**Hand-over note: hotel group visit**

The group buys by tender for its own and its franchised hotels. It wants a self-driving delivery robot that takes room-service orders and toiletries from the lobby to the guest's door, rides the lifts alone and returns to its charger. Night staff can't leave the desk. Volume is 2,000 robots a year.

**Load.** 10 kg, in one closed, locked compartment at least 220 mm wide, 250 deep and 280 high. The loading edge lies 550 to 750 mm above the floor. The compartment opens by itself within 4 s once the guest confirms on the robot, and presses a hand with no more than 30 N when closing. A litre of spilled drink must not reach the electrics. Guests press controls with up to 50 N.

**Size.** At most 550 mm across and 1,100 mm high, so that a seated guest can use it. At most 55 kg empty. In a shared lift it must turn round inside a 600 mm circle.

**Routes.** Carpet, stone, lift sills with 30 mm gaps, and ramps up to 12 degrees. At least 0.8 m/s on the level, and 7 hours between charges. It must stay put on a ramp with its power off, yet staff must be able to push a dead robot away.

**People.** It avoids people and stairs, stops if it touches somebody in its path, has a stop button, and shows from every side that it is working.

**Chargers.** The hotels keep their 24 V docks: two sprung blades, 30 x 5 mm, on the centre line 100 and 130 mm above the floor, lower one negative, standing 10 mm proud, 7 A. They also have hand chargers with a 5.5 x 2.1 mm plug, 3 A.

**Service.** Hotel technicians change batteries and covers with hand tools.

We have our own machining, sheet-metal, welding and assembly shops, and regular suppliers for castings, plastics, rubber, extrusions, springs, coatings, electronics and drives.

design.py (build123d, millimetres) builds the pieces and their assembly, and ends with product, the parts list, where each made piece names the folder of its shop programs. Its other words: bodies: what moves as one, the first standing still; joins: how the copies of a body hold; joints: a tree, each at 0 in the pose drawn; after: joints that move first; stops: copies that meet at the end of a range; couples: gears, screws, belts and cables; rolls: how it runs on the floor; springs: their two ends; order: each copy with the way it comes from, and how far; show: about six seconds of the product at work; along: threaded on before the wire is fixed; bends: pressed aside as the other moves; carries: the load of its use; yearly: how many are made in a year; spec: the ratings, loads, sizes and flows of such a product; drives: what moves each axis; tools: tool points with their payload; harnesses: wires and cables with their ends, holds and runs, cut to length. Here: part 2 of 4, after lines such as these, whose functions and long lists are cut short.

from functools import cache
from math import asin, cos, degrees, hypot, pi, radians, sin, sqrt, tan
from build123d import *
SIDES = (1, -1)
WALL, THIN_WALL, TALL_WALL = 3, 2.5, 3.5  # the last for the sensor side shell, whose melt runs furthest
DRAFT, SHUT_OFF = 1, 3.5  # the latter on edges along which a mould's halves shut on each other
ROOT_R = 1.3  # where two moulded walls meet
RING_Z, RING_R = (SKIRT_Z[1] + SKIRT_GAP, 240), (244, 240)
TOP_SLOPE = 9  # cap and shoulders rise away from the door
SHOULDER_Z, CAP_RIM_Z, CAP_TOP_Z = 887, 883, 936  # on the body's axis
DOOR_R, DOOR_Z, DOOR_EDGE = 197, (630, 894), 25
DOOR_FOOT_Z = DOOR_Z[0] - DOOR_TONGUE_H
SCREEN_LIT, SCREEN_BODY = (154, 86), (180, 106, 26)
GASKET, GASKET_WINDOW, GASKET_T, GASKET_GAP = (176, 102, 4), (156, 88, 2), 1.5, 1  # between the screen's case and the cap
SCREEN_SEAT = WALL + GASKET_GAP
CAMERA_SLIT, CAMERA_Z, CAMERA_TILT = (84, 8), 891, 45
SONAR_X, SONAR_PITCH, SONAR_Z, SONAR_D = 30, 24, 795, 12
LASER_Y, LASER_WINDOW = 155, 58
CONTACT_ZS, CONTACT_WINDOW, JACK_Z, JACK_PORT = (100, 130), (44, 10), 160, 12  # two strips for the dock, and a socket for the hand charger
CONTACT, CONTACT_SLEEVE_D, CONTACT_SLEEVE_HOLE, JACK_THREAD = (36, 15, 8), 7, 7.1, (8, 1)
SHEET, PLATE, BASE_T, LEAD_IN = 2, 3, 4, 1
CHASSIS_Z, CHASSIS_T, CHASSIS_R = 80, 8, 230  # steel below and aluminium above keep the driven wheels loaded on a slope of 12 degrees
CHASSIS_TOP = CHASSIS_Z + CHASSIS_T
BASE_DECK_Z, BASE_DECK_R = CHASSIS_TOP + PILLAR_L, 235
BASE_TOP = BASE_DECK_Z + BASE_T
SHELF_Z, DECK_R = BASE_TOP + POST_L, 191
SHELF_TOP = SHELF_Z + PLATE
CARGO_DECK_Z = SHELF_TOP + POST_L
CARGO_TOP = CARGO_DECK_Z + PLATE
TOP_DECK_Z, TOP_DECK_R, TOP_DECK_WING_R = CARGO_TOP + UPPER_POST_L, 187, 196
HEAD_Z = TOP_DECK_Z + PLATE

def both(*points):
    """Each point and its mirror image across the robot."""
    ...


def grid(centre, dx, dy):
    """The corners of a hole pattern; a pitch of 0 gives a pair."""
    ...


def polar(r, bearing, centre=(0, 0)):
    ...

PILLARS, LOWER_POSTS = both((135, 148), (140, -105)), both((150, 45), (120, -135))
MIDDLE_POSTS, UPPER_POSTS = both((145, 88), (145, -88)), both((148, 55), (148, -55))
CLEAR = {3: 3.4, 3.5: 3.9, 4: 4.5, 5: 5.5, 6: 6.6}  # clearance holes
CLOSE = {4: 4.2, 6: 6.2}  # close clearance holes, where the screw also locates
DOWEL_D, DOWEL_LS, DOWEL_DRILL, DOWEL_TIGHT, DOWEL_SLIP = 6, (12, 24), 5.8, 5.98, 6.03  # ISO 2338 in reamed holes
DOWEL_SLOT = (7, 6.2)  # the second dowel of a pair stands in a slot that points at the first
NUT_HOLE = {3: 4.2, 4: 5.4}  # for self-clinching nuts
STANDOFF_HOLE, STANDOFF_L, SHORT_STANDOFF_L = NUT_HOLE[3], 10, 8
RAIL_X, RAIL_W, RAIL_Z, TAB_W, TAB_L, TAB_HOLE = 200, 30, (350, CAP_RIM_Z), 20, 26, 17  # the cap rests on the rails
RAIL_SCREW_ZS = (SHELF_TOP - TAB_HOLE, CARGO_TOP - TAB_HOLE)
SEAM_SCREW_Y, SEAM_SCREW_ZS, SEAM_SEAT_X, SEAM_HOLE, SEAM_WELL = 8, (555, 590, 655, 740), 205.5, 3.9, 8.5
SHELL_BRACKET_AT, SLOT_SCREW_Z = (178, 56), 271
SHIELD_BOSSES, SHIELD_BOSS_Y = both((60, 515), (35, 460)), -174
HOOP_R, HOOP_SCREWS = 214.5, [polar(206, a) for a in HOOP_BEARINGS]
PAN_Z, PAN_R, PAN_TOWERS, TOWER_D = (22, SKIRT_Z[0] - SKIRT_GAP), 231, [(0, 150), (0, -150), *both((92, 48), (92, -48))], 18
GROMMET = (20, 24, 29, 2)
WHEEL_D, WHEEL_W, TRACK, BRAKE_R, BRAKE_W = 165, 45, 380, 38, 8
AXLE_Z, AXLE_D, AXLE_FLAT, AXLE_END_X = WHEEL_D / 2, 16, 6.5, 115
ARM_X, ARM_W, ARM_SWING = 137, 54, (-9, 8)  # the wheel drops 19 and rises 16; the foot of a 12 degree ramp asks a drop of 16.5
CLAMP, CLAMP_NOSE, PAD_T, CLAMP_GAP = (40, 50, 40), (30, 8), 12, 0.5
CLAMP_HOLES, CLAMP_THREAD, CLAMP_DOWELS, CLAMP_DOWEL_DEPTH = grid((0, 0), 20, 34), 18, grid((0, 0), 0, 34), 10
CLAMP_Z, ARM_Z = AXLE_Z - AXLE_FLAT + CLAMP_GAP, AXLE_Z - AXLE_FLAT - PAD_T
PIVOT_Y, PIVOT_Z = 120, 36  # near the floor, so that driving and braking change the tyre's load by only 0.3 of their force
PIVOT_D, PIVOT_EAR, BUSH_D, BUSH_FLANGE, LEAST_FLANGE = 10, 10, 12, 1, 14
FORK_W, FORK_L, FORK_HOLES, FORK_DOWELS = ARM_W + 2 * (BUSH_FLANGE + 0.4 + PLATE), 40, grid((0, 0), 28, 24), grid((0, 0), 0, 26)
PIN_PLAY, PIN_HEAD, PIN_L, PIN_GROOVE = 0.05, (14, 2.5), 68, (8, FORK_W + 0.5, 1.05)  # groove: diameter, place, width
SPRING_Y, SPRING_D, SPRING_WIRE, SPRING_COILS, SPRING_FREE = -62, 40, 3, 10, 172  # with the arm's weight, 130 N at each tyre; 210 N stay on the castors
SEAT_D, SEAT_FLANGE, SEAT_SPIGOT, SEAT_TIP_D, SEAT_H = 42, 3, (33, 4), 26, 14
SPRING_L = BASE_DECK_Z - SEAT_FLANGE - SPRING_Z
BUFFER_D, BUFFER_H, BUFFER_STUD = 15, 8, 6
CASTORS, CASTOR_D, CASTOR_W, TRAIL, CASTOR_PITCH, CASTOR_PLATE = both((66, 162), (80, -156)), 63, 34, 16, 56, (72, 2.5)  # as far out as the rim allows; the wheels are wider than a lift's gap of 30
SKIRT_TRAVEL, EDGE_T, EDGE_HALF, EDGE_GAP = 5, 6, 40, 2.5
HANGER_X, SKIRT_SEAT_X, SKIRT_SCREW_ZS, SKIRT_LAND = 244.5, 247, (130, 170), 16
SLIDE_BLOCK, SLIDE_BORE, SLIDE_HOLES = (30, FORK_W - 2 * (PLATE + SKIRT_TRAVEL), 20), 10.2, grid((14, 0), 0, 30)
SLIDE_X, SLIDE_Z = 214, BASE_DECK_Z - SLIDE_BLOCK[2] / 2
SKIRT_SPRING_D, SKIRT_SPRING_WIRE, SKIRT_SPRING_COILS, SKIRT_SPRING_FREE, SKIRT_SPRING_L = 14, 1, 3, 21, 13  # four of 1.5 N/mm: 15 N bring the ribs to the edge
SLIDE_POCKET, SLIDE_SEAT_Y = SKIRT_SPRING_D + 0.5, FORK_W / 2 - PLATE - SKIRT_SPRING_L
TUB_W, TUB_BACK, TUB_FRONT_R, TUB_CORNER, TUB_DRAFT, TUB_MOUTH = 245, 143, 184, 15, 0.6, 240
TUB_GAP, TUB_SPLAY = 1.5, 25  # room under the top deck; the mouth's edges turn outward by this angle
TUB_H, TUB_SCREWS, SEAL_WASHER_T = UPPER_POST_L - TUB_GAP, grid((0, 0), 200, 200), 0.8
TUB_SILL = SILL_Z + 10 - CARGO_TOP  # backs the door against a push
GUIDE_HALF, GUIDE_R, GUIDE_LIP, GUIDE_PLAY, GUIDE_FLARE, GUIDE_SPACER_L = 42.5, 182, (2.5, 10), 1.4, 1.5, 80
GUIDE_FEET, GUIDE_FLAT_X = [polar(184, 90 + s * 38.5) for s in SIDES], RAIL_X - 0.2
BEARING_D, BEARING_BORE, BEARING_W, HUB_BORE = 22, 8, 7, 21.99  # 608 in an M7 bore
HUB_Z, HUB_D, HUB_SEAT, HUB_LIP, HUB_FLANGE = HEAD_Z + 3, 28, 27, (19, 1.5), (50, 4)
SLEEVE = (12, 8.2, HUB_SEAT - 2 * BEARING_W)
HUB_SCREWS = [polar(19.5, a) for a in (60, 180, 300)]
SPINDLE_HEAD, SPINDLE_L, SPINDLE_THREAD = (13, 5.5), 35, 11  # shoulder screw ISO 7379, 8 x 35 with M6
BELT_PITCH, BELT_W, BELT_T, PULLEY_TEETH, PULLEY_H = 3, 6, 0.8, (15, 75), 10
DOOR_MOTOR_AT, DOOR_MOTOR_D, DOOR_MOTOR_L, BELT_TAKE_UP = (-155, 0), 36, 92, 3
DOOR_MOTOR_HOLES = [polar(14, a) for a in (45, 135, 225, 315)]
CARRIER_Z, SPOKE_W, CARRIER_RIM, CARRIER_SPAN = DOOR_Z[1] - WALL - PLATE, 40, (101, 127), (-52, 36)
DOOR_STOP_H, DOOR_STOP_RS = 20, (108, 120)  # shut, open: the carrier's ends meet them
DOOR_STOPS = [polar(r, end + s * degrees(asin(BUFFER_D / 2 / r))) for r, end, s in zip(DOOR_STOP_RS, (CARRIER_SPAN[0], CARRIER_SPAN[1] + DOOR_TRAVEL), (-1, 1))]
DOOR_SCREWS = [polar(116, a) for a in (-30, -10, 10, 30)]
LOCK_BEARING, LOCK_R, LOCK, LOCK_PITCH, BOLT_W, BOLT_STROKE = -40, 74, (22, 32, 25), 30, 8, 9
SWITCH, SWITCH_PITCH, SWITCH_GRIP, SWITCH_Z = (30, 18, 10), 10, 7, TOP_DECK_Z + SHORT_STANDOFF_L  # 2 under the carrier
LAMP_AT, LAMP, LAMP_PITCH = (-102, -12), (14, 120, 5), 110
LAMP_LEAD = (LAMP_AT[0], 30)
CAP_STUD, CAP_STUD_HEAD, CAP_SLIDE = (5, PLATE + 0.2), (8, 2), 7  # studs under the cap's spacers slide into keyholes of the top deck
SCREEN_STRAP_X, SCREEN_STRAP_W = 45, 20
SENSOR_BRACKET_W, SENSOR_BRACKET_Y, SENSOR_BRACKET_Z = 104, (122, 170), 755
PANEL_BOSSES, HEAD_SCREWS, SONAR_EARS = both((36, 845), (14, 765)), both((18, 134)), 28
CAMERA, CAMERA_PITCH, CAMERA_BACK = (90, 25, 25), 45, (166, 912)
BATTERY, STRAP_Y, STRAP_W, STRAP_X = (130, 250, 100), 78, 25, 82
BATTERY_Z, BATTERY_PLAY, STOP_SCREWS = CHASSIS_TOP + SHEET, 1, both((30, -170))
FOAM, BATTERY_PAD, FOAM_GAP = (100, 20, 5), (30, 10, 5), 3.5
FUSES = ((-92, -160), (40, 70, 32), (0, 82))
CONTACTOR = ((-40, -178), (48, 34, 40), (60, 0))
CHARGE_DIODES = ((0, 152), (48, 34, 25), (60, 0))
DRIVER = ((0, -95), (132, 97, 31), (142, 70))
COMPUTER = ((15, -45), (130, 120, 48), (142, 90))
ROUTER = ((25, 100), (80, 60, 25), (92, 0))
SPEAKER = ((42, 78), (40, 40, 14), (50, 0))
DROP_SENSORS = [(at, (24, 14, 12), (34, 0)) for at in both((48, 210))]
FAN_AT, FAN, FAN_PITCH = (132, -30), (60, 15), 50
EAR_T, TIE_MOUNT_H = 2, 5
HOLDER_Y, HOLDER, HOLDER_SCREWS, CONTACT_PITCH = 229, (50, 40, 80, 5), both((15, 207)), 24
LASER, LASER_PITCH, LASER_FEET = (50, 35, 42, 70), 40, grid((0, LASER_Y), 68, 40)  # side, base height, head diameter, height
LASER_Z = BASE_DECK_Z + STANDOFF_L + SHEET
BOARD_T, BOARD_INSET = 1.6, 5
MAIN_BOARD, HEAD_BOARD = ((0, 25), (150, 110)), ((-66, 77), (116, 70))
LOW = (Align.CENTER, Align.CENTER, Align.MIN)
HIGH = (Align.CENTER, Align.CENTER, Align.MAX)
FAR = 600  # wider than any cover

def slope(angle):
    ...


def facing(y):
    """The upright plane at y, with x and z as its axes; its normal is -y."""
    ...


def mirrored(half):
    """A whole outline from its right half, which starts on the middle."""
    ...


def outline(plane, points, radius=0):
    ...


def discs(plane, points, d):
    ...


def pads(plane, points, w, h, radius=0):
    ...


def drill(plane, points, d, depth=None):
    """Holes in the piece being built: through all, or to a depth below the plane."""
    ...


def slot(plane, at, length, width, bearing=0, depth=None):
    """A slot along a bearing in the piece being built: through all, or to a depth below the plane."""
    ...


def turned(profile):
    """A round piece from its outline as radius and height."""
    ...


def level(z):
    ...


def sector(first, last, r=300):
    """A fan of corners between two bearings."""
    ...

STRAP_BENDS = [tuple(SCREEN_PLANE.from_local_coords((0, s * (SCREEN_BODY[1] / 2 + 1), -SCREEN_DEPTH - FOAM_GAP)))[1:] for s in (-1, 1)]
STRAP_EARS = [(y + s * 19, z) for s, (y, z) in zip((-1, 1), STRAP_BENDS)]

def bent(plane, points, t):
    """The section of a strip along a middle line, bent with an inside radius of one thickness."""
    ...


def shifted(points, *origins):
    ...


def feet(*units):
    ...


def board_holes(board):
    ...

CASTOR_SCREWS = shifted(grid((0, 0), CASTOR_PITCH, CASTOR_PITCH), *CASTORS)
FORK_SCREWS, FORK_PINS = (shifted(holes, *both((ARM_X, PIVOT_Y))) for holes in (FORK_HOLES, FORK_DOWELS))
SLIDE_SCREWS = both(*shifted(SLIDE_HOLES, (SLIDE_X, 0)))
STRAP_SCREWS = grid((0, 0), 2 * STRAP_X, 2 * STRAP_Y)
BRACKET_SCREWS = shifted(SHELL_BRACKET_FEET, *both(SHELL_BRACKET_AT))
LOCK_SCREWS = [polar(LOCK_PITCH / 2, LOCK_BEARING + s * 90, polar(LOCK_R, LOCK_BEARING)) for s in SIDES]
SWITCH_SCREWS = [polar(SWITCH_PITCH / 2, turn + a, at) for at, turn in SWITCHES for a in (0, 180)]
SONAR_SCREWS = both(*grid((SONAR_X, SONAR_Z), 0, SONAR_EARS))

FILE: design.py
def make_battery_strap():
    side, top = (BATTERY[0] + SHEET) / 2 + BATTERY_PLAY, BATTERY[2] + FOAM_GAP + SHEET / 2
    half = [(STRAP_X + 10, SHEET / 2), (side, SHEET / 2), (side, top)]
    with BuildPart() as strap:
        extrude(bent(Plane.XZ, half + [(-x, z) for x, z in half[::-1]], SHEET), STRAP_W / 2, both=True)
        drill(Plane.XY, both((STRAP_X, 0)), CLEAR[5])
    return strap.part


def make_laser_plate():
    holes = shifted(LASER_FEET, (0, -LASER_Y))
    with BuildPart() as plate:
        extrude(pads(Plane.XY, [(0, 0)], 2 * holes[-1][0] + 12, LASER[0] + 2, 4), SHEET)
        drill(Plane.XY, holes + grid((0, 0), LASER_PITCH, LASER_PITCH), CLEAR[3])
    return plate.part


def make_sensor_bracket():
    (y0, y1), z = SENSOR_BRACKET_Y, HEAD_Z + SHEET / 2
    with BuildPart() as bracket:
        extrude(bent(Plane.YZ, [(y0, z), (y1 - SHEET / 2, z), (y1 - SHEET / 2, SENSOR_BRACKET_Z)], SHEET), SENSOR_BRACKET_W / 2, both=True)
        drill(level(z), HEAD_SCREWS, CLEAR[4])
        drill(Plane.XZ, PANEL_BOSSES, CLEAR[3.5])
        drill(Plane.XZ, SONAR_SCREWS, NUT_HOLE[3])
    return bracket.part


CAMERA_PLANE = Plane((0, *CAMERA_BACK), (1, 0, 0), (0, cos(radians(CAMERA_TILT)), -sin(radians(CAMERA_TILT))))


def make_camera_bracket():
    knee, tip = (tuple(CAMERA_PLANE.from_local_coords((0, v, -SHEET / 2)))[1:] for v in (16, -9))
    z = HEAD_Z + 1.5 * SHEET
    with BuildPart() as bracket:
        extrude(bent(Plane.YZ, [(SENSOR_BRACKET_Y[0] + 3, z), (knee[0], z), knee, tip], SHEET), CAMERA_PITCH / 2 + 7, both=True)
        drill(level(z), HEAD_SCREWS, CLEAR[4])
        drill(CAMERA_PLANE, both((CAMERA_PITCH / 2, 0)), CLEAR[3], SHEET)
    return bracket.part


def make_screen_strap():
    t = SHEET
    ends = [(y + s * 7, z) for s, (y, z) in zip((-1, 1), STRAP_EARS)]
    line = [(y + t / 2 * slope(TOP_SLOPE / 2), z - t / 2) for y, z in (ends[0], *STRAP_BENDS, ends[1])]
    with BuildPart() as strap:
        extrude(bent(Plane.YZ, line, t), SCREEN_STRAP_W / 2, both=True)
        drill(level(CAP_TOP_Z), [(0, y) for y, _ in STRAP_EARS], CLEAR[3.5])
    return strap.part


def make_contact_holder():
    w, foot, height, t = HOLDER
    with BuildPart() as holder:
        extrude(outline(Plane.YZ, [(0, 0), (foot, 0), (foot, t), (t, t), (t, height), (0, height)]), w / 2, both=True)
        drill(Plane.XY, [(x, HOLDER_Y - y) for x, y in HOLDER_SCREWS], CLEAR[5])
        drill(Plane.XZ, both(*((CONTACT_PITCH / 2, z - CHASSIS_TOP) for z in CONTACT_ZS)), CONTACT_SLEEVE_HOLE)
        drill(Plane.XZ, [(0, JACK_Z - CHASSIS_TOP)], JACK_THREAD[0])  # M8 x 1, for a 5.5 x 2.1 DC jack
    return holder.part


def tapped(plane, points, d, pitch, depth):
    """Blind threads in the piece being built, drilled three pitches deeper."""
    core, end = (d - pitch) / 2, depth + 3 * pitch
    with BuildPart() as hole:
        revolve(outline(Plane.XZ, [(0, 0), (d / 2, 0), (d / 2, -depth), (core, -depth), (core, -end), (0, -end - core * slope(31))]), Axis.Z)
    add([hole.part.moved(plane.location * Pos(*p)) for p in points], mode=Mode.SUBTRACT)


CONTACT_THREAD = 9


def make_charging_contact():
    with BuildPart() as contact:
        Box(*CONTACT, align=(Align.CENTER, Align.MIN, Align.CENTER))
        tapped(Plane.XZ, both((CONTACT_PITCH / 2, 0)), 4, 0.7, CONTACT_THREAD)
    return contact.part


# ---- Suspension and bumper
def channel(width, back, depth, y0, y1):
    """Adds a U that is open below."""
    x, z = (width - PLATE) / 2, back - PLATE / 2
    extrude(bent(facing(y1), [(-x, back - depth), (-x, z), (x, z), (x, back - depth)], PLATE), y1 - y0)


def make_arm():
    """Runs from the pivot back under the motor's shaft; the spring stands on its tail."""
    rear, bottom = -CLAMP[1] / 2, PIVOT_Z - PIVOT_EAR
    with BuildPart() as arm:
        channel(ARM_W, ARM_Z, ARM_Z - bottom, rear, PIVOT_Y + PIVOT_EAR)
        extrude(outline(Plane.YZ, [(rear, ARM_Z - LEAST_FLANGE), (PIVOT_Y - 2, bottom), (rear, bottom)]), ARM_W, both=True, mode=Mode.SUBTRACT)
        fillet(arm.edges().filter_by(Axis.X).group_by(Axis.Y)[-1].group_by(Axis.Z)[0], PIVOT_EAR)
        with BuildSketch(level(ARM_Z)):
            SlotCenterPoint((0, 0), (0, SPRING_Y), SPRING_D)
        extrude(amount=-PLATE)
        drill(Plane.YZ, [(PIVOT_Y, PIVOT_Z)], BUSH_D)  # H7
        drill(Plane.XY, CLAMP_HOLES, CLEAR[6])
        drill(Plane.XY, CLAMP_DOWELS[:1], DOWEL_SLIP)
        slot(Plane.XY, CLAMP_DOWELS[1], *DOWEL_SLOT)
        drill(Plane.XY, [(0, SPRING_Y)], CLEAR[4])
    return arm.part


def make_pivot_fork():
    drop = CHASSIS_Z - PIVOT_Z
    with BuildPart() as fork:
        channel(FORK_W, 0, drop + 2 * PIVOT_EAR, -FORK_L / 2, FORK_L / 2)
        with BuildSketch(Plane.YZ):
            add(outline(Plane.XY, mirrored([(0, 0), (FORK_L / 2, 0), (FORK_L / 2, -LEAST_FLANGE), (PIVOT_EAR, -drop)])))
            add(discs(Plane.XY, [(0, -drop)], 2 * PIVOT_EAR))
        extrude(amount=FORK_W, both=True, mode=Mode.INTERSECT)
        drill(Plane.YZ, [(0, -drop)], PIVOT_D)  # H7
        drill(Plane.XY, FORK_HOLES, CLEAR[6])
        drill(Plane.XY, FORK_DOWELS[:1], DOWEL_SLIP)
        slot(Plane.XY, FORK_DOWELS[1], *DOWEL_SLOT)
    return fork.part


def make_pivot_pin():
    groove_d, groove_z, groove_w = PIN_GROOVE
    with BuildPart() as pin:
        Cylinder(PIN_HEAD[0] / 2, PIN_HEAD[1], align=HIGH)
        Cylinder((PIVOT_D - PIN_PLAY) / 2, PIN_L, align=LOW)
        chamfer(pin.edges().sort_by(Axis.Z)[-1], LEAD_IN)
        revolve(pads(Plane.XZ, [(groove_d / 2 + 2, groove_z + groove_w / 2)], 4, groove_w), Axis.Z, mode=Mode.SUBTRACT)  # for DIN 6799 8
    return pin.part


def make_axle_pad():
    """Lies under the flat of the motor's shaft, and so takes its torque. Its two dowels locate the clamp on the arm."""
    with BuildPart() as pad:
        Box(*CLAMP[:2], PAD_T, align=LOW)
        drill(Plane.XY, CLAMP_HOLES, CLEAR[6])
        drill(Plane.XY, CLAMP_DOWELS, DOWEL_TIGHT)
    return pad.part


def make_axle_clamp():
    """Fitted groove down. Its nose reaches over the chassis plate, and lands on a buffer when the wheel drops."""
    centre, (length, width, height) = CLAMP_GAP - AXLE_FLAT, CLAMP
    with BuildPart() as clamp:
        Box(*CLAMP, align=HIGH)
        with Locations((0, width / 2, -height)):
            Box(length, *CLAMP_NOSE, align=(Align.CENTER, Align.MIN, Align.MIN))
        with BuildSketch(Plane.YZ):
            SlotCenterPoint((0, 0), (0, centre), AXLE_D)
        extrude(amount=length, both=True, mode=Mode.SUBTRACT)
        tapped(Plane.XY, CLAMP_HOLES, 6, 1, CLAMP_THREAD)
        drill(Plane.XY, CLAMP_DOWELS, DOWEL_DRILL)
        drill(Plane.XY, CLAMP_DOWELS[:1], DOWEL_SLIP, CLAMP_DOWEL_DEPTH)
        slot(Plane.XY, CLAMP_DOWELS[1], *DOWEL_SLOT, depth=CLAMP_DOWEL_DEPTH)
    return clamp.part


def make_spring_seat():
    (spigot, land), z = SEAT_SPIGOT, SEAT_FLANGE
    with BuildPart() as seat:
        add(turned([(0, 0), (SEAT_D / 2, 0), (SEAT_D / 2, z), (spigot / 2, z), (spigot / 2, z + land), (SEAT_TIP_D / 2, SEAT_H), (0, SEAT_H)]))
        drill(Plane.XY, [(0, 0)], 4)
    return seat.part


def coil(outer, wire, length):
    with BuildPart() as spring:  # the coils' envelope
        Cylinder(outer / 2, length, align=LOW)
        drill(Plane.XY, [(0, 0)], outer - 2 * wire)
    return spring.part


def make_spring():
    return coil(SPRING_D, SPRING_WIRE, SPRING_L)


def make_skirt_spring():
    return coil(SKIRT_SPRING_D, SKIRT_SPRING_WIRE, SKIRT_SPRING_L)


POCKET_TIP_Y = SLIDE_SEAT_Y - SKIRT_SPRING_D / 2 * slope(31)
POCKET_FLOOR_Y = POCKET_TIP_Y + SLIDE_POCKET / 2 * slope(31)


def make_slide_block():
    """The skirt's bearing under the base deck, with a drilled spring pocket in each end. Its ends stop the hanger."""
    (width, length, height), r = SLIDE_BLOCK, SLIDE_POCKET / 2
    with BuildPart() as block:
        with Locations(((width - height) / 2, 0)):
            Box(*SLIDE_BLOCK)
        for s in SIDES:
            revolve(outline(Plane.XY, [(0, s * POCKET_TIP_Y), (r, s * POCKET_FLOOR_Y), (r, s * length), (0, s * length)]), Axis.Y, mode=Mode.SUBTRACT)
        drill(Plane.XZ, [(0, 0)], SLIDE_BORE)
        drill(Plane.XY, SLIDE_HOLES, CLOSE[4])
    return block.part


def make_skirt_hanger():
    """Joins the skirt's halves on +x. Its two ears reach over the wheel, and hold the pin that slides in the block."""
    x, y, ear = HANGER_X - PLATE / 2, (FORK_W - PLATE) / 2, PIVOT_EAR - 1
    z0, z1 = SKIRT_SCREW_ZS[0] - SKIRT_LAND / 2, SKIRT_SCREW_ZS[1] + SKIRT_LAND / 2
    neck, foot = HANGER_X - 3 * PLATE, HANGER_X - 6 * PLATE
    side = [(FAR, z0), (FAR, z1), (neck, z1), (neck, SLIDE_Z + ear), (SLIDE_X - ear, SLIDE_Z + ear), (SLIDE_X - ear, SLIDE_Z - ear), (SLIDE_X + 1, z1), (foot, z0 + 25), (foot, z0)]
    with BuildPart() as hanger:
        extrude(bent(Plane.XY, [(0, -y), (x, -y), (x, y), (0, y)], PLATE), BASE_DECK_Z)
        extrude(outline(Plane.XZ, side, 2), FORK_W, both=True, mode=Mode.INTERSECT)
        drill(Plane.XZ, [(SLIDE_X, SLIDE_Z)], PIVOT_D)  # H7
        drill(Plane.YZ, both(*((SEAM_SCREW_Y, z) for z in SKIRT_SCREW_ZS)), 4)
    return hanger.part


# ---- Compartment and door drive
def tub_body(inset):
    grow = WALL - inset
    with BuildPart() as body:
        with BuildSketch(level(inset)) as plan:
            Circle(TUB_FRONT_R + grow)
            add(pads(Plane.XY, [(0, -150)], TUB_W + 2 * grow, 300), mode=Mode.INTERSECT)
            Rectangle(TUB_W + 2 * grow, TUB_BACK + grow, align=(Align.CENTER, Align.MIN))
            fillet([v for v in plan.vertices() if abs(v.Y) > 100 and abs(v.X) > 100], TUB_CORNER + grow)
        extrude(amount=TUB_H + 20, taper=-TUB_DRAFT)
        fillet(body.edges().group_by(Axis.Z)[0], 5 + grow)
    return body.part


def tub_mouth():
    """Widens upward round the tub's two front corners."""
    x = TUB_MOUTH / 2
    y = -sqrt((TUB_FRONT_R + WALL / 2)**2 - x**2)
    with BuildPart() as mouth:
        extrude(outline(level(TUB_SILL), mirrored([(0, -FAR), *((x + run, y - run * slope(TUB_SPLAY)) for run in (100, -30))])), TUB_H, taper=-SHUT_OFF)
        fillet(mouth.edges().group_by(Axis.Z)[0], 12)
    return mouth.part


def make_tub():
    with BuildPart() as tub:
        add(tub_body(0))
        add(tub_body(WALL), mode=Mode.SUBTRACT)
        split(bisect_by=level(TUB_H), keep=Keep.BOTTOM)
        add(tub_mouth(), mode=Mode.SUBTRACT)
        drill(Plane.XY, TUB_SCREWS, CLEAR[4])
    return tub.part


def make_door_guide():
    """An arc of channel in which the door's lower edge runs."""
    (lip, depth), lean = GUIDE_LIP, 0.2
    r0, r1, top = DOOR_R - WALL - GUIDE_PLAY, DOOR_R + GUIDE_PLAY, DOOR_FOOT_Z - CARGO_TOP - GUIDE_SPACER_L + depth
    section = [(GUIDE_R, 0), (r1 + lip, 0), (r1 + lip - lean, top), (r1 + lean, top), (r1, THIN_WALL), (r0, THIN_WALL), (r0 - lean, top),
               (r0 - lip + lean, top), (r0 - lip, THIN_WALL), (GUIDE_R, THIN_WALL)]
    with BuildPart() as guide:
        with BuildSketch(Plane.XZ.rotated((0, 0, -GUIDE_HALF))) as profile:
            add(outline(Plane.XY, section))
            fillet(profile.vertices().group_by(Axis.Y)[1].sort_by(Axis.X)[1:], ROOT_R)
        revolve(axis=Axis.Z, revolution_arc=2 * GUIDE_HALF)
        for s in SIDES:  # flared mouths find the closing door
            mouth = [(r0 - GUIDE_FLARE, s), (r1 + GUIDE_FLARE, s), (r1 - 1, -16 * s), (r0, -16 * s)]
            extrude(outline(level(THIN_WALL).rotated((0, 0, s * GUIDE_HALF)), mouth), top, taper=-1.2, mode=Mode.SUBTRACT)
        split(bisect_by=Plane((GUIDE_FLAT_X, 0, 0), z_dir=(top, 0, lean)), keep=Keep.BOTTOM)  # clears the side rail
        extrude(discs(Plane.XY, GUIDE_FEET, 14), THIN_WALL)
        drill(Plane.XY, GUIDE_FEET, CLEAR[4])
    return guide.part


def make_bearing_sleeve():
    with BuildPart() as sleeve:
        Cylinder(SLEEVE[0] / 2, SLEEVE[2], align=LOW)
        drill(Plane.XY, [(0, 0)], SLEEVE[1])
    return sleeve.part


def make_door_hub():
    with BuildPart() as hub:
        Cylinder((HUB_D - PIN_PLAY) / 2, HUB_SEAT + HUB_LIP[1], align=LOW)
        extrude(discs(level(PULLEY_H), [(0, 0)], HUB_FLANGE[0]), HUB_FLANGE[1])
        drill(Plane.XY, [(0, 0)], HUB_BORE, -HUB_SEAT)
        chamfer([*hub.edges().group_by(Axis.Z)[0], *hub.edges().group_by(Axis.Z)[-1]], LEAD_IN / 2)
        drill(Plane.XY, [(0, 0)], HUB_LIP[0])
        drill(Plane.XY, HUB_SCREWS, CLEAR[4])
    return hub.part


def make_door_carrier():
    """A spoke and an arc under the door's lip. The arc ends in a tooth with a ramp, which the lock's bolt catches."""
    (r0, r1), catch = CARRIER_RIM, -BOLT_W / 2 - 0.5
    with BuildPart() as carrier:
        with BuildSketch():
            Circle(r1)
            Circle(r0, mode=Mode.SUBTRACT)
            add(outline(Plane.XY, sector(*CARRIER_SPAN)), mode=Mode.INTERSECT)
            Rectangle(SPOKE_W, r0 + 5, align=(Align.CENTER, Align.MAX))
            Circle(HUB_FLANGE[0] / 2 + 2)
            tip = BOLT_STROKE - 1 - r0
            add(outline(Plane.XY.rotated((0, 0, LOCK_BEARING)), [(catch, -r0 - 3), (catch, tip), (catch - 5, tip), (catch - 16, -r0 - 3)]))
        extrude(amount=PLATE)
        drill(Plane.XY, [(0, 0)], HUB_D + 0.2)
        drill(Plane.XY, HUB_SCREWS, CLEAR[4])
        drill(Plane.XY, DOOR_SCREWS, 3)
    return carrier.part


def make_screen_gasket():
    with BuildPart() as gasket:  # closed-cell foam at its free thickness; fitted, it is squeezed by a third
        with BuildSketch():
            RectangleRounded(*GASKET)
            RectangleRounded(*GASKET_WINDOW, mode=Mode.SUBTRACT)
        extrude(amount=GASKET_T)
    return gasket.part


def board(place):
    with BuildPart() as bare:
        extrude(pads(Plane.XY, [(0, 0)], *place[1], 3), BOARD_T)
        drill(Plane.XY, board_holes(((0, 0), place[1])), 3.2)
    return bare.part


def make_main_board():
    return board(MAIN_BOARD)


def make_head_board():
    return board(HEAD_BOARD)


# ---- Bought units
X, Y, UP = (1, 0, 0), (0, 1, 0), (0, 0, 1)
NEG_X, NEG_Y, DOWN = (-1, 0, 0), (0, -1, 0), (0, 0, -1)
SOCKET_MOUTH = 2.5
SOCKETS = {"XT60": (16, 9), "XT30": (11, 6), "MR30": (12, 6), "RJ45": (14, 13.5), "USB-A": (13, 6), "ferrule": (16, 6),
           "JST XH 2": (8, 6), "JST XH 4": (13, 6), "JST VH 2": (8.5, 9), "JST PH 3": (8, 5), "JST PH 4": (10, 5), "JST PH 6": (14, 5), "JST PH 7": (16, 5)}
# Each unit's sockets and leads in its own frame: kind, mouth, way out, way along the pins.
PORTS = {
    "Battery": {"main": ("XT60", (-50, -BATTERY[1] / 2, 80), NEG_Y, X), "charge": ("XT30", (0, BATTERY[1] / 2, 80), Y, X),
                "data": ("JST PH 3", (45, BATTERY[1] / 2, 80), Y, X)},
    "Charge diodes": {name: ("ferrule", (x, 0, CHARGE_DIODES[1][2]), UP, Y) for name, x in [("dock", -16), ("out", 0), ("jack", 16)]},
    "Charging jack": {"lead": ("solder", (0, 0, -13), DOWN, X)},
    "Fuse block": {name: ("ferrule", (0, y, FUSES[1][2]), UP, X) for name, y in [("in", -24), ("drive", 0), ("logic", 24)]},
    "Contactor": {"in": ("ferrule", (-16, 0, CONTACTOR[1][2]), UP, Y), "out": ("ferrule", (0, 0, CONTACTOR[1][2]), UP, Y), "coil": ("JST XH 2", (17, 0, CONTACTOR[1][2]), UP, Y)},
    "Drop sensor": {"io": ("JST PH 3", (0, 0, DROP_SENSORS[0][1][2]), UP, X)},
    "Servo driver": {"power": ("XT60", (0, -34, DRIVER[1][2]), UP, X), "can": ("JST PH 3", (0, 38, DRIVER[1][2]), UP, X),
                     **{f"phases {k}": ("MR30", (s * 52, 5, DRIVER[1][2]), UP, Y) for k, s in enumerate(SIDES, 1)},
                     **{f"encoder {k}": ("JST PH 7", (s * 52, 32, DRIVER[1][2]), UP, Y) for k, s in enumerate(SIDES, 1)}},
    "Wheel stator": {"lead": ("lead", (AXLE_END_X, 0, 0), NEG_X, Y)},
    "Laser scanner": {"power": ("lead", (12, -LASER[0] / 2, 14), NEG_Y, X), "lan": ("lead", (-12, -LASER[0] / 2, 14), NEG_Y, X)},
    "Computer": {name: (kind, (-COMPUTER[1][0] / 2, y, 24), NEG_X, Y) for name, kind, y in
                 [("power", "JST VH 2", -48), ("serial", "JST PH 3", -30), ("usb", "USB-A", 0), ("lan 1", "RJ45", 24), ("lan 2", "RJ45", 46)]},
    "Router": {"power": ("JST XH 2", (ROUTER[1][0] / 2, -18, 14), X, Y), "lan 1": ("RJ45", (-ROUTER[1][0] / 2, -16, 14), NEG_X, Y), "lan 2": ("RJ45", (-ROUTER[1][0] / 2, 16, 14), NEG_X, Y)},
    "Fan": {"lead": ("lead", (-15, FAN[0] / 2, 10), Y, X)},
    "LED strip": {"lead": ("lead", (-HOOP_R, 0, 17), X, Y)},
    "Safety edge": {"lead": ("lead", (*polar(CHASSIS_R + 2, 178 + EDGE_HALF), CHASSIS_TOP), UP, (*polar(1, 88 + EDGE_HALF), 0))},
    "Door motor": {"io": ("JST PH 6", (0, 0, -DOOR_MOTOR_L), DOWN, X)},
    "Lock": {"lead": ("lead", (LOCK[0] / 2, 11, 7), X, Y)},
    "End switch": {"lead": ("lead", (SWITCH[0] / 2, 0, 6), X, Y)},
    "Lamp": {"lead": ("lead", (0, LAMP_LEAD[1] - LAMP_AT[1], 0), UP, X)},
    "Speaker": {"lead": ("lead", (-SPEAKER[1][0] / 2, 13, 9), NEG_X, Y)},
    "Sonar": {"io": ("JST PH 4", (22, 7, 0), X, UP)},
    "Camera": {"lead": ("lead", (-CAMERA[0] / 2, -2, 5), NEG_X, Y)},
    "Stop button": {"lead": ("solder", (0, 0, -26), DOWN, X)},
    **{name: {"lead": ("solder", (0, 0, -18), DOWN, X)} for name in ("Push button", "Release button")},
    "Screen": {"io": ("JST XH 4", (-SCREEN_BODY[0] / 2, -25, -21), NEG_X, Y), "lan": ("RJ45", (-SCREEN_BODY[0] / 2, 25, -21), NEG_X, Y)},
}


def cut_sockets(unit):
    for kind, at, out, row in PORTS[unit].values():
        if kind in SOCKETS:
            extrude(pads(Plane(at, row, out), [(0, 0)], *SOCKETS[kind]), -SOCKET_MOUTH, mode=Mode.SUBTRACT)


def boxed_unit(name, unit, screw, fins=None):
    """A case on a foot plate with two or four fixing holes; fins: their number, length and depth."""
    _, (w, d, h), pitch = unit
    with BuildPart() as case:
        extrude(pads(Plane.XY, [(0, 0)], w, d, 3), h)
        extrude(pads(Plane.XY, [(0, 0)], pitch[0] + 10, pitch[1] + 12, 3), EAR_T)
        drill(Plane.XY, grid((0, 0), *pitch), CLEAR[screw])
        if fins:
            extrude(pads(level(h), [(7 * (k - (fins[0] - 1) / 2), 0) for k in range(fins[0])], 4, fins[1]), -fins[2], mode=Mode.SUBTRACT)
        cut_sockets(name)
    return case.part


def make_speaker():
    with BuildPart() as speaker:
        add(boxed_unit("Speaker", SPEAKER, 3))
        extrude(discs(level(SPEAKER[1][2]), [(0, 0)], 34), -4, taper=65, mode=Mode.SUBTRACT)
    return speaker.part


def make_battery():
    with BuildPart() as pack:
        Box(*BATTERY, align=LOW)
        fillet(pack.edges(), 3)
        with BuildSketch(level(BATTERY[2] / 2)):  # the handle
            with Locations((10, -BATTERY[1] / 2)):
                RectangleRounded(90, 52, 12)
                RectangleRounded(84, 46, 9, mode=Mode.SUBTRACT)
        extrude(amount=10, both=True)
        cut_sockets("Battery")
    return pack.part


def about_axle(profile):
    """A round piece of the wheel from its outline as x and radius."""
    with BuildPart() as piece:
        revolve(outline(Plane.XY, profile), Axis.X)
    return piece.part


WHEEL_X, RIM_R = ((TRACK - WHEEL_W) / 2, (TRACK + WHEEL_W) / 2, (TRACK + WHEEL_W) / 2 + BRAKE_W), 66  # the brake lies under a dome of the outer cover


def make_wheel_stator():
    (x0, x1, x2), r, collar = WHEEL_X, AXLE_D / 2, ARM_X + CLAMP[0] / 2
    with BuildPart() as stator:
        add(about_axle([(AXLE_END_X, 0), (AXLE_END_X, r - 0.5), (AXLE_END_X + 0.5, r), (collar, r), (collar, 10), (x0 + 10, 10), (x0 + 10, 56), (x1 - 10, 56),
                        (x1 - 10, BRAKE_R), (x2 - 10, BRAKE_R), (x2 - 10, 10), (x2 - 3, 10), (x2 - 3, 0)]))
        extrude(pads(Plane.YZ.offset(collar), [(0, -AXLE_FLAT - 5)], AXLE_D, 10), -50, mode=Mode.SUBTRACT)
    return stator.part


def make_wheel_rotor():
    x0, x1, x2 = WHEEL_X
    return about_axle([(x0, 10.05), (x0, 20), (x0 + 2, 24), (x0 + 2, RIM_R), (x1 - 2, RIM_R), (x1 - 2, BRAKE_R + 6), (x2, BRAKE_R + 4), (x2, 0), (x2 - 2.8, 0), (x2 - 2.8, 10.05),
                       (x2 - 9.8, 10.05), (x2 - 9.8, 18), (x2 - 6, 20), (x2 - 6, BRAKE_R + 1), (x1 - 6, BRAKE_R + 1), (x1 - 6, 57), (x0 + 6, 57), (x0 + 6, 20),
                       (x0 + 9.8, 18), (x0 + 9.8, 10.05)])


def make_tyre():
    with BuildPart() as tyre:
        revolve(pads(Plane.XY, [(TRACK / 2, (RIM_R + WHEEL_D / 2) / 2)], WHEEL_W, WHEEL_D / 2 - RIM_R), Axis.X)
        fillet(tyre.edges().filter_by(GeomType.CIRCLE).group_by(SortBy.RADIUS)[-1], 13)
        revolve(pads(Plane.XY, [(TRACK / 2 + s * 5, WHEEL_D / 2) for s in SIDES], 3, 6), Axis.X, mode=Mode.SUBTRACT)  # grooves for wet stone
    return tyre.part


def make_castor_plate():
    side, t = CASTOR_PLATE
    with BuildPart() as plate:
        extrude(pads(level(CHASSIS_Z), [(0, 0)], side, side, 6), -t)
        extrude(discs(level(CHASSIS_Z), [(0, 0)], 46), -7.9)
        add(turned([(0, CHASSIS_Z), (6, CHASSIS_Z), (6, CHASSIS_Z - 12.1), (9, CHASSIS_Z - 12.1), (9, CHASSIS_Z - 14), (0, CHASSIS_Z - 14)]))
        drill(Plane.XY, grid((0, 0), CASTOR_PITCH, CASTOR_PITCH), CLEAR[6])
    return plate.part

def make_castor_fork():
    crown, axle = CHASSIS_Z - 8, (-TRAIL, CASTOR_D / 2)
    with BuildPart() as fork:
        extrude(outline(Plane.YZ, [(16, crown), (-18, crown), (-TRAIL - 9, axle[1] - 8), (-TRAIL + 6, axle[1] - 8)], 2), CASTOR_W / 2 + 3, both=True)
        extrude(pads(level(crown - 4), [(0, 0)], CASTOR_W + 0.6, 100), -crown, mode=Mode.SUBTRACT)
        extrude(discs(level(crown), [(0, 0)], 48), -4)
        drill(level(crown), [(0, 0)], 12.1, 4)
        extrude(discs(Plane.YZ, [axle], 8), CASTOR_W / 2 + 5, both=True)
    return fork.part


def make_castor_wheel():
    with BuildPart() as wheel:
        extrude(discs(Plane.YZ, [(0, 0)], CASTOR_D), CASTOR_W / 2, both=True)
        fillet(wheel.edges().filter_by(GeomType.CIRCLE), 6)
        drill(Plane.YZ, [(0, 0)], 8.1)
    return wheel.part


def make_laser_scanner():
    side, base, head, height = LASER
    with BuildPart() as laser:
        extrude(pads(Plane.XY, [(0, 0)], side, side, 4), base)
        extrude(discs(level(base), [(0, 0)], head + 4), height - base, taper=3)
        drill(Plane.XY, grid((0, 0), LASER_PITCH, LASER_PITCH), 3, -6)
    return laser.part


def make_router():
    with BuildPart() as router:
        add(boxed_unit("Router", ROUTER, 4))
        extrude(discs(level(ROUTER[1][2]), [(x, 20) for x in (-28, 0, 28)], 10), 105, taper=0.8)  # aerials
    return router.part


def make_fan():
    side, height = FAN
    with BuildPart() as fan:
        extrude(pads(Plane.XY, [(0, 0)], side, side, 4), height)
        drill(Plane.XY, [(0, 0)], side - 3)
        Cylinder(13, height, align=LOW)
        Box(side - 1, 3, 2, align=LOW)
        with Locations((0, 0, height / 2 + 1)), PolarLocations(19, 7):
            Box(16, 13, 1, rotation=(40, 0, 0))
        drill(Plane.XY, grid((0, 0), FAN_PITCH, FAN_PITCH), CLEAR[3])
    return fan.part


def make_screen():
    with BuildPart() as screen:
        extrude(pads(level(-SCREEN_SEAT), [(0, 0)], *SCREEN_BODY[:2], 4), -SCREEN_BODY[2])
        extrude(pads(Plane.XY, [(0, 0)], *SCREEN_LIT, 1), -SCREEN_SEAT)
        cut_sockets("Screen")
    return screen.part


def make_camera():
    with BuildPart() as camera:
        extrude(pads(Plane.XY, [(0, 0)], *CAMERA[:2], 10), CAMERA[2])
        drill(level(CAMERA[2]), [(x, 0) for x in (-32, -17, 8, 32)], 7, 1)
        drill(Plane.XY, both((CAMERA_PITCH / 2, 0)), 3, -5)
    return camera.part


def make_sonar():
    with BuildPart() as sonar:
        extrude(pads(Plane.XZ, [(0, 0)], 44, 20, 2), -14)
        extrude(pads(Plane.XZ, [(0, 0)], 10, SONAR_EARS + 8, 2), -EAR_T)
        extrude(discs(Plane.XZ, both((SONAR_PITCH / 2, 0)), SONAR_D), -30)
        drill(Plane.XZ, grid((0, 0), 0, SONAR_EARS), CLEAR[3])
        cut_sockets("Sonar")
    return sonar.part


def make_stop_button():
    return turned([(0, -26), (7.5, -26), (7.5, -12), (8, -12), (8, 0), (10.5, 0), (10.5, 4), (6, 4), (6, 11), (12, 11), (12, 16), (9, 19), (0, 20)])


def make_push_button():
    return turned([(0, -18), (7.5, -18), (7.5, -12), (8, -12), (8, 0), (9.5, 0), (9, 2), (6.5, 2), (6.5, 4), (0, 4)])


def make_led_strip():
    return turned([(HOOP_R - 0.12, 12), (HOOP_R + 2, 12), (HOOP_R + 2, 22), (HOOP_R - 0.22, 22)])


def make_safety_edge():
    r0, r1, z0, z1 = CHASSIS_R, CHASSIS_R + EDGE_T, CHASSIS_Z, CHASSIS_TOP
    with BuildPart() as edge:
        revolve(outline(Plane.XZ.rotated((0, 0, 90 - EDGE_HALF)), [(r0, z0), (r1 - 2, z0), (r1, z0 + 2), (r1, z1 - 2), (r1 - 2, z1), (r0, z1)]), Axis.Z, 2 * EDGE_HALF)
    return edge.part


def make_charging_jack():
    r = JACK_THREAD[0] / 2
    return turned([(0, -13), (3.25, -13), (3.25, -8), (r, -8), (r, 0), (5, 0), (5, 2), (2.8, 2), (2.8, -9), (1, -9), (1, 1), (0, 1)])


def make_door_motor():
    with BuildPart() as motor:
        Cylinder(DOOR_MOTOR_D / 2, 38, align=HIGH)
        Cylinder(DOOR_MOTOR_D / 2 - 2, DOOR_MOTOR_L, align=HIGH)
        Cylinder(8, 2, align=LOW)
        drill(level(2), [(0, 0)], 6.06, 14)
        drill(Plane.XY, DOOR_MOTOR_HOLES, 3, 7)
        cut_sockets("Door motor")
    return motor.part


def make_door_motor_shaft():
    with BuildPart() as shaft:
        extrude(discs(level(-11.9), [(0, 0)], 6), 35)
        extrude(pads(level(6), [(-4.5, 0)], 4, 6), 20, mode=Mode.SUBTRACT)
    return shaft.part


def pulley_radius(teeth):
    return teeth * BELT_PITCH / 2 / pi - BELT_T / 2


def pulley(teeth):
    """An HTD 3M pulley between two flanges."""
    r = pulley_radius(teeth)
    with BuildPart() as wheel:
        with BuildSketch():
            Circle(r)
            with PolarLocations(r - 0.3, teeth):
                Circle(0.9, mode=Mode.SUBTRACT)
        extrude(amount=PULLEY_H)
        for z in (0, PULLEY_H - 1.5):
            extrude(discs(level(z), [(0, 0)], 2 * r + 4), 1.5)
    return wheel.part


SET_SCREW_Z = PULLEY_H + 3.5


def make_motor_pulley():
    with BuildPart() as wheel:
        add(pulley(PULLEY_TEETH[0]))
        extrude(discs(level(PULLEY_H), [(0, 0)], 14), 7)
        drill(Plane.XY, [(0, 0)], 6.02)
        drill(Plane.YZ, [(0, SET_SCREW_Z)], 3, 8)
    return wheel.part


def make_door_pulley():
    with BuildPart() as wheel:
        add(pulley(PULLEY_TEETH[1]))
        drill(Plane.XY, [(0, 0)], HUB_D)
        drill(Plane.XY, HUB_SCREWS, 4)
    return wheel.part


def make_belt():
    small, large = map(pulley_radius, PULLEY_TEETH)
    lean = (large - small) / -DOOR_MOTOR_AT[0]
    with BuildPart() as belt:
        with BuildSketch():
            for grow, mode in ((BELT_T, Mode.ADD), (0, Mode.SUBTRACT)):
                ends = [(DOOR_MOTOR_AT[0], small + grow), (0, large + grow)]
                touch = [(x - r * lean, r * sqrt(1 - lean**2)) for x, r in ends]
                with BuildLine():
                    for (x, r), (u, v), way in zip(ends, touch, (-1, 1)):
                        ThreePointArc((u, v), (x + way * r, 0), (u, -v))
                    for s in SIDES:
                        Line([(u, s * v) for u, v in touch])
                make_face(mode=mode)
        extrude(amount=BELT_W / 2, both=True)
    return belt.part


BOLT_Z = CARRIER_Z + PLATE / 2 - HEAD_Z


def make_lock():
    with BuildPart() as lock:
        add(boxed_unit("Lock", (None, LOCK, (LOCK_PITCH, 0)), 3))
        extrude(pads(facing(-LOCK[1] / 2), [(0, BOLT_Z)], BOLT_W + 0.1, BOLT_W + 0.1), -12, mode=Mode.SUBTRACT)
        extrude(pads(facing(12 - LOCK[1] / 2), [(0, BOLT_Z)], BOLT_W + 4.1, BOLT_W + 0.1), -BOLT_STROKE - 4, mode=Mode.SUBTRACT)
    return lock.part


def make_lock_bolt():
    """Its ramp meets the closing door; its square side holds the shut one."""
    h, neck, tip = BOLT_W / 2, 12 - LOCK[1] / 2, LOCK_R + 1 - CARRIER_RIM[0]
    with BuildPart() as bolt:
        extrude(outline(level(BOLT_Z), [(-h, tip), (-h + 1, tip), (h, tip + BOLT_W - 1), (h, neck), (h + 2, neck), (h + 2, neck + 4), (-h - 2, neck + 4), (-h - 2, neck), (-h, neck)]), h, both=True)
    return bolt.part


def make_end_switch():
    with BuildPart() as switch:
        extrude(pads(Plane.XY, [(0, 0)], *SWITCH[:2], 2), SWITCH[2])
        drill(Plane.XY, grid((0, 0), 0, SWITCH_PITCH), CLEAR[3])
        drill(level(SWITCH_GRIP), grid((0, 0), 0, SWITCH_PITCH), 6.2, -SWITCH[2])
    return switch.part


def make_lamp():
    with BuildPart() as lamp:
        extrude(pads(Plane.XY, [(0, 0)], *LAMP[:2], 4), -LAMP[2])
        drill(Plane.XY, grid((0, 0), 0, LAMP_PITCH), CLEAR[3])
    return lamp.part


# ---- Standard parts
def ring(outer, bore, height, z=0):
    return turned([(bore / 2, z), (outer / 2, z), (outer / 2, z + height), (bore / 2, z + height)])


def make_bush():
    return turned([(PIVOT_D / 2, -BUSH_FLANGE), (9, -BUSH_FLANGE), (9, 0), (BUSH_D / 2, 0), (BUSH_D / 2, 4.5), (BUSH_D / 2 - 0.3, 5), (PIVOT_D / 2, 5)])


def make_buffer():
    return turned([(0, -BUFFER_STUD), (2, -BUFFER_STUD), (2, 0), (BUFFER_D / 2, 0), (BUFFER_D / 2, BUFFER_H), (0, BUFFER_H)])


def make_grommet(sheet, size=GROMMET):
    (bore, neck, lip), h = (d / 2 for d in size[:3]), size[3]
    return turned([(bore + h / 2, -h), (lip, -h), (lip, 0), (neck, 0), (neck, sheet), (lip, sheet), (lip, sheet + h), (bore + h / 2, sheet + h),
                   (bore, sheet + h / 2), (bore, -h / 2)])


def make_foam_pad(size=FOAM):
    with BuildPart() as pad:  # at its free height; fitted, it is squeezed by 30%
        Box(*size, align=LOW)
    return pad.part


def make_dowel(length):
    with BuildPart() as pin:
        Cylinder(DOWEL_D / 2, length, align=LOW)
        chamfer(pin.edges().filter_by(GeomType.CIRCLE), DOWEL_D / 10)
    return pin.part


def make_cap_stud():
    with BuildPart() as stud:
        Cylinder(CAP_STUD[0] / 2, CAP_STUD[1], align=LOW)
        extrude(discs(level(CAP_STUD[1]), [(0, 0)], CAP_STUD_HEAD[0]), CAP_STUD_HEAD[1])
        chamfer(stud.edges().filter_by(GeomType.CIRCLE).group_by(SortBy.RADIUS)[-1], LEAD_IN / 2)
        Cylinder(2, 6, align=HIGH)
        extrude(hexagon(level(CAP_STUD[1]), 2.5), CAP_STUD_HEAD[1], mode=Mode.SUBTRACT)
    return stud.part


def make_spindle():
    with BuildPart() as screw:
        Cylinder(SPINDLE_HEAD[0] / 2, SPINDLE_HEAD[1], align=HIGH)
        Cylinder(BEARING_BORE / 2 - 0.01, SPINDLE_L, align=LOW)
        Cylinder(3, SPINDLE_L + SPINDLE_THREAD, align=LOW)
        chamfer([screw.edges().sort_by(Axis.Z)[k] for k in (0, -1)], 0.6)
        extrude(hexagon(level(-SPINDLE_HEAD[1]), 4), 3.3, mode=Mode.SUBTRACT)
    return screw.part


def make_tie_mount():
    with BuildPart() as mount:
        extrude(pads(Plane.XY, [(0, 0)], 19, 19, 2), 1.5)
        Box(9, 9, TIE_MOUNT_H, align=LOW)
        extrude(pads(Plane.YZ, [(0, 2.5)], 5, 2), 10, both=True, mode=Mode.SUBTRACT)
    return mount.part


def hexagon(plane, across):
    with BuildSketch(plane) as sketch:
        RegularPolygon(across / 2, 6, major_radius=False)
    return sketch.sketch


def make_nut(d, across, height):
    with BuildPart() as nut:
        extrude(hexagon(Plane.XY, across), height)
        drill(Plane.XY, [(0, 0)], d)
    return nut.part


def make_lock_nut():
    with BuildPart() as nut:
        add(make_nut(6, 10, 5.2))
        add(turned([(3, 5.2), (4.7, 5.2), (4, 7), (3, 7)]))
    return nut.part


def make_spacer(length):
    """M4, with a stud below and a thread above."""
    with BuildPart() as spacer:
        extrude(hexagon(Plane.XY, 7), length)
        Cylinder(2, 6, align=HIGH)
        drill(level(length), [(0, 0)], 4, 9)
    return spacer.part


def make_e_clip():
    with BuildPart() as clip:
        add(ring(16, PIN_GROOVE[0], 1))
        extrude(outline(Plane.XY, [(0, -3.2), (9, -4.5), (9, 4.5), (0, 3.2)]), 1, mode=Mode.SUBTRACT)
    return clip.part


def make_screw(size):
    standard, thread = size.split()
    d, length = map(float, thread.lstrip("M").split("x"))
    r = d / 2
    head, key = {"ISO7380": ([(0.95 * d - 0.45 * (d == 6), 0), (0.95 * d - 0.45 * (d == 6), 0.1 * d), (0.75 * d, 0.37 * d), (0.42 * d, 0.55 * d)], 0.62 * d),
                 "ISO4762": ([(0.83 * d, 0), (0.83 * d, 0.9 * d), (0.75 * d, d)], 0.83 * d),
                 "TAPPING": ([(0.95 * d, 0), (0.95 * d, 0.45 * d), (0.62 * d, 0.82 * d)], 0.6 * d),
                 "ISO4026": ([], r)}[standard]
    tip = (0.1 * d, 0.8 * d) if standard == "TAPPING" else (0.39 * d, 0.12 * d)
    top = head[-1][1] if head else 0
    with BuildPart() as screw:
        add(turned([(0, -length), (tip[0], -length), (r, tip[1] - length), (r, 0), *head, (0, top)]))
        extrude(hexagon(level(top), key), -0.38 * d, mode=Mode.SUBTRACT)
    return screw.part


# ---- Screws: size, the way the heads face, and where they bear
def at_z(points, z):
    return [(x, y, z) for x, y in points]


def at_y(points, y):
    return [(x, y, z) for x, z in points]


def seat(at, way):
    return Plane(at, z_dir=way).location


SCREWS = {
    "castors": ("ISO7380 M6x10", DOWN, at_z(CASTOR_SCREWS, CHASSIS_Z - CASTOR_PLATE[1])),
    "forks": ("ISO7380 M6x10", DOWN, at_z(FORK_SCREWS, CHASSIS_Z - PLATE)),
    **{f"clamp {k}": ("ISO4762 M6x30", DOWN, at_z(shifted(CLAMP_HOLES, (s * ARM_X, 0)), ARM_Z - PLATE)) for k, s in enumerate(SIDES, 1)},
    **{f"seat {k}": ("ISO7380 M4x12", DOWN, [(s * ARM_X, SPRING_Y, ARM_Z - PLATE)]) for k, s in enumerate(SIDES, 1)},
    "upper seats": ("ISO7380 M4x12", UP, both((ARM_X, SPRING_Y, BASE_TOP))),
    "pillar feet": ("ISO4762 M6x20", DOWN, at_z(PILLARS, CHASSIS_Z)),
    "base deck": ("ISO4762 M6x16", UP, at_z(PILLARS, BASE_TOP)),
    "lower post feet": ("ISO4762 M6x16", DOWN, at_z(LOWER_POSTS, BASE_DECK_Z)),
    "shelf": ("ISO4762 M6x16", UP, at_z(LOWER_POSTS, SHELF_TOP)),
    "middle post feet": ("ISO4762 M6x16", DOWN, at_z(MIDDLE_POSTS, SHELF_Z)),
    "cargo deck": ("ISO4762 M6x16", UP, at_z(MIDDLE_POSTS, CARGO_TOP)),
    "upper post feet": ("ISO4762 M6x16", DOWN, at_z(UPPER_POSTS, CARGO_DECK_Z)),
    "top deck": ("ISO4762 M6x16", UP, at_z(UPPER_POSTS, HEAD_Z)),
    "pan": ("ISO7380 M5x8", DOWN, at_z(PAN_TOWERS, CHASSIS_Z - THIN_WALL)),
    "straps": ("ISO7380 M5x10", UP, at_z(STRAP_SCREWS, BATTERY_Z + SHEET)),
    "battery stop": ("ISO7380 M5x10", UP, at_z(STOP_SCREWS, BATTERY_Z)),
    "holder": ("ISO7380 M5x10", UP, at_z(HOLDER_SCREWS, CHASSIS_TOP + HOLDER[3])),
    "contacts": ("ISO7380 M4x12", NEG_Y, both(*((CONTACT_PITCH / 2, HOLDER_Y - HOLDER[3], z) for z in CONTACT_ZS))),
    "power units": ("ISO7380 M4x8", UP, at_z(feet(FUSES, CHARGE_DIODES), CHASSIS_TOP + EAR_T)),
    "drop sensors": ("ISO7380 M3x6", UP, at_z(feet(*DROP_SENSORS), CHASSIS_TOP + EAR_T)),
    "driver": ("ISO7380 M4x6", UP, at_z(feet(DRIVER, CONTACTOR), BASE_TOP + EAR_T)),
    "main board": ("ISO7380 M3x6", UP, at_z(board_holes(MAIN_BOARD), BASE_DECK_Z + STANDOFF_L + BOARD_T)),
    "laser": ("ISO7380 M3x6", DOWN, at_z(grid((0, LASER_Y), LASER_PITCH, LASER_PITCH), LASER_Z - SHEET)),
    "laser plate": ("ISO7380 M3x6", UP, at_z(LASER_FEET, LASER_Z)),
    "shell brackets": ("ISO7380 M4x6", UP, at_z(BRACKET_SCREWS, BASE_TOP + SHEET)),
    "slide blocks": ("ISO7380 M4x25", DOWN, at_z(SLIDE_SCREWS, BASE_DECK_Z - SLIDE_BLOCK[2])),
    **{f"skirt {k}": ("ISO7380 M4x8", (s, 0, 0), [(s * SKIRT_SEAT_X, way * SEAM_SCREW_Y, z) for way in SIDES for z in SKIRT_SCREW_ZS]) for k, s in enumerate(SIDES, 1)},
    "light ring": ("ISO7380 M4x35", UP, at_z(HOOP_SCREWS, RING_Z[1])),
    "shelf units": ("ISO7380 M4x8", UP, at_z(feet(COMPUTER, ROUTER), SHELF_TOP + EAR_T)),
    "fan": ("ISO7380 M3x20", UP, at_z(grid(FAN_AT, FAN_PITCH, FAN_PITCH), SHELF_TOP + FAN[1])),
    "shield": ("TAPPING 3.5x13", Y, at_y(SHIELD_BOSSES, SHIELD_BOSS_Y + PLATE)),
    "tub": ("ISO7380 M4x10", UP, at_z(TUB_SCREWS, CARGO_TOP + WALL + SEAL_WASHER_T)),
    "guides": ("ISO7380 M4x8", UP, at_z(both(*GUIDE_FEET), CARGO_TOP + GUIDE_SPACER_L + THIN_WALL)),
    "door motor": ("ISO7380 M3x8", UP, at_z(shifted(DOOR_MOTOR_HOLES, DOOR_MOTOR_AT), HEAD_Z)),
    "motor pulley": ("ISO4026 M3x4", NEG_X, [(DOOR_MOTOR_AT[0] - 6.5, 0, HUB_Z + SET_SCREW_Z)]),
    "hub": ("ISO7380 M4x16", UP, at_z(HUB_SCREWS, CARRIER_Z + PLATE)),
    "door": ("ISO7380 M3x6", UP, at_z(DOOR_SCREWS, DOOR_Z[1])),
    "door stops": ("ISO7380 M4x25", UP, at_z(DOOR_STOPS, HEAD_Z + DOOR_STOP_H)),
    "lock and speaker": ("ISO7380 M3x8", UP, at_z(LOCK_SCREWS + feet(SPEAKER), HEAD_Z + EAR_T)),
    "switches": ("ISO7380 M3x12", UP, at_z(SWITCH_SCREWS, SWITCH_Z + SWITCH_GRIP)),
    "lamp": ("ISO7380 M3x10", DOWN, at_z(grid(LAMP_AT, 0, LAMP_PITCH), TOP_DECK_Z - LAMP[2])),
    "head board": ("ISO7380 M3x6", UP, at_z(board_holes(HEAD_BOARD), TOP_DECK_Z + STANDOFF_L + BOARD_T)),
    "sonars": ("ISO7380 M3x6", Y, at_y(SONAR_SCREWS, SENSOR_BRACKET_Y[1] + EAR_T)),
    "panel": ("TAPPING 3.5x13", NEG_Y, at_y(PANEL_BOSSES, SENSOR_BRACKET_Y[1] - SHEET)),
    "camera": ("ISO7380 M3x5", tuple(-CAMERA_PLANE.z_dir), [tuple(CAMERA_PLANE.from_local_coords(p)) for p in both((CAMERA_PITCH / 2, 0, -SHEET))]),
    "head brackets": ("ISO7380 M4x10", UP, at_z(HEAD_SCREWS, HEAD_Z + 2 * SHEET)),
    "screen": ("TAPPING 3.5x13", DOWN, both(*((SCREEN_STRAP_X, y, z - SHEET) for y, z in STRAP_EARS))),
    **{f"rail {k}": ("ISO7380 M4x8", (s, 0, 0), [(s * (RAIL_X + PLATE), 0, z) for z in RAIL_SCREW_ZS]) for k, s in enumerate(SIDES, 1)},
    "laser slot": ("ISO7380 M4x8", Y, both((SHELL_BRACKET_AT[0], SHELL_BRACKET_AT[1] + TALL_WALL, SLOT_SCREW_Z))),
    **{f"seam {k}": ("ISO7380 M3x6", (s, 0, 0), [(s * SEAM_SEAT_X, way * SEAM_SCREW_Y, z) for way in SIDES for z in SEAM_SCREW_ZS]) for k, s in enumerate(SIDES, 1)},
}


def screw_name(size):
    return {"ISO4026": "Set screw ", "TAPPING": "Tapping screw "}.get(size.split()[0], "Screw ") + size.split()[1]


def screws(size):
    """All copies of one size, in their places."""
    screw = make_screw(size)
    return [seat(at, way) * screw for kind, way, points in SCREWS.values() if kind == size for at in points]


def screw_copies(key):
    size, before = SCREWS[key][0], list(SCREWS.values())[:list(SCREWS).index(key)]
    first = sum(len(points) for kind, _, points in before if kind == size)
    return [f"{screw_name(size)}-{first + k + 1}" for k in range(len(SCREWS[key][2]))]


# ---- Self-clinching nuts: the sheet, the thread, the way their bodies face, and where they stand
NUTS = [(sheet, d, way, at) for sheet, d, way, points in [
    *((f"Shell bracket-{k}", 4, NEG_Y, [(s * SHELL_BRACKET_AT[0], SHELL_BRACKET_AT[1] - SHEET, SLOT_SCREW_Z)]) for k, s in enumerate(SIDES, 1)),
    *((deck, 4, (-s, 0, 0), [(s * (RAIL_X - PLATE), 0, z)]) for deck, z in zip(("Shelf-1", "Cargo deck-1"), RAIL_SCREW_ZS) for s in SIDES),
    ("Shelf-1", 4, DOWN, at_z(feet(COMPUTER, ROUTER), SHELF_Z)),
    ("Shelf-1", 3, DOWN, at_z(grid(FAN_AT, FAN_PITCH, FAN_PITCH), SHELF_Z)),
    ("Cargo deck-1", 4, DOWN, at_z(TUB_SCREWS + both(*GUIDE_FEET), CARGO_DECK_Z)),
    ("Top deck-1", 4, DOWN, at_z(HEAD_SCREWS + DOOR_STOPS, TOP_DECK_Z)),
    ("Top deck-1", 3, DOWN, at_z(LOCK_SCREWS + feet(SPEAKER), TOP_DECK_Z)),
    ("Top deck-1", 3, UP, at_z(grid(LAMP_AT, 0, LAMP_PITCH), HEAD_Z)),
    ("Sensor bracket-1", 3, NEG_Y, at_y(SONAR_SCREWS, SENSOR_BRACKET_Y[1] - SHEET)),
] for at in points]
PRESS_NUTS = {f"Press nut M{d}-{k}": nut for d in NUT_HOLE for k, nut in enumerate((nut for nut in NUTS if nut[1] == d), 1)}


def press_nuts(d, outer, height):
    shank = NUT_HOLE[d] / 2
    nut = turned([(d / 2, -0.9), (shank, -0.9), (shank, 0), (outer / 2, 0), (outer / 2, height), (d / 2, height)])
    return [seat(at, way) * nut for _, size, way, at in NUTS if size == d]


# ---- Where the wired units stand
HALF_TURNS = [Rot(0, 0, 0), Rot(0, 0, 180)]
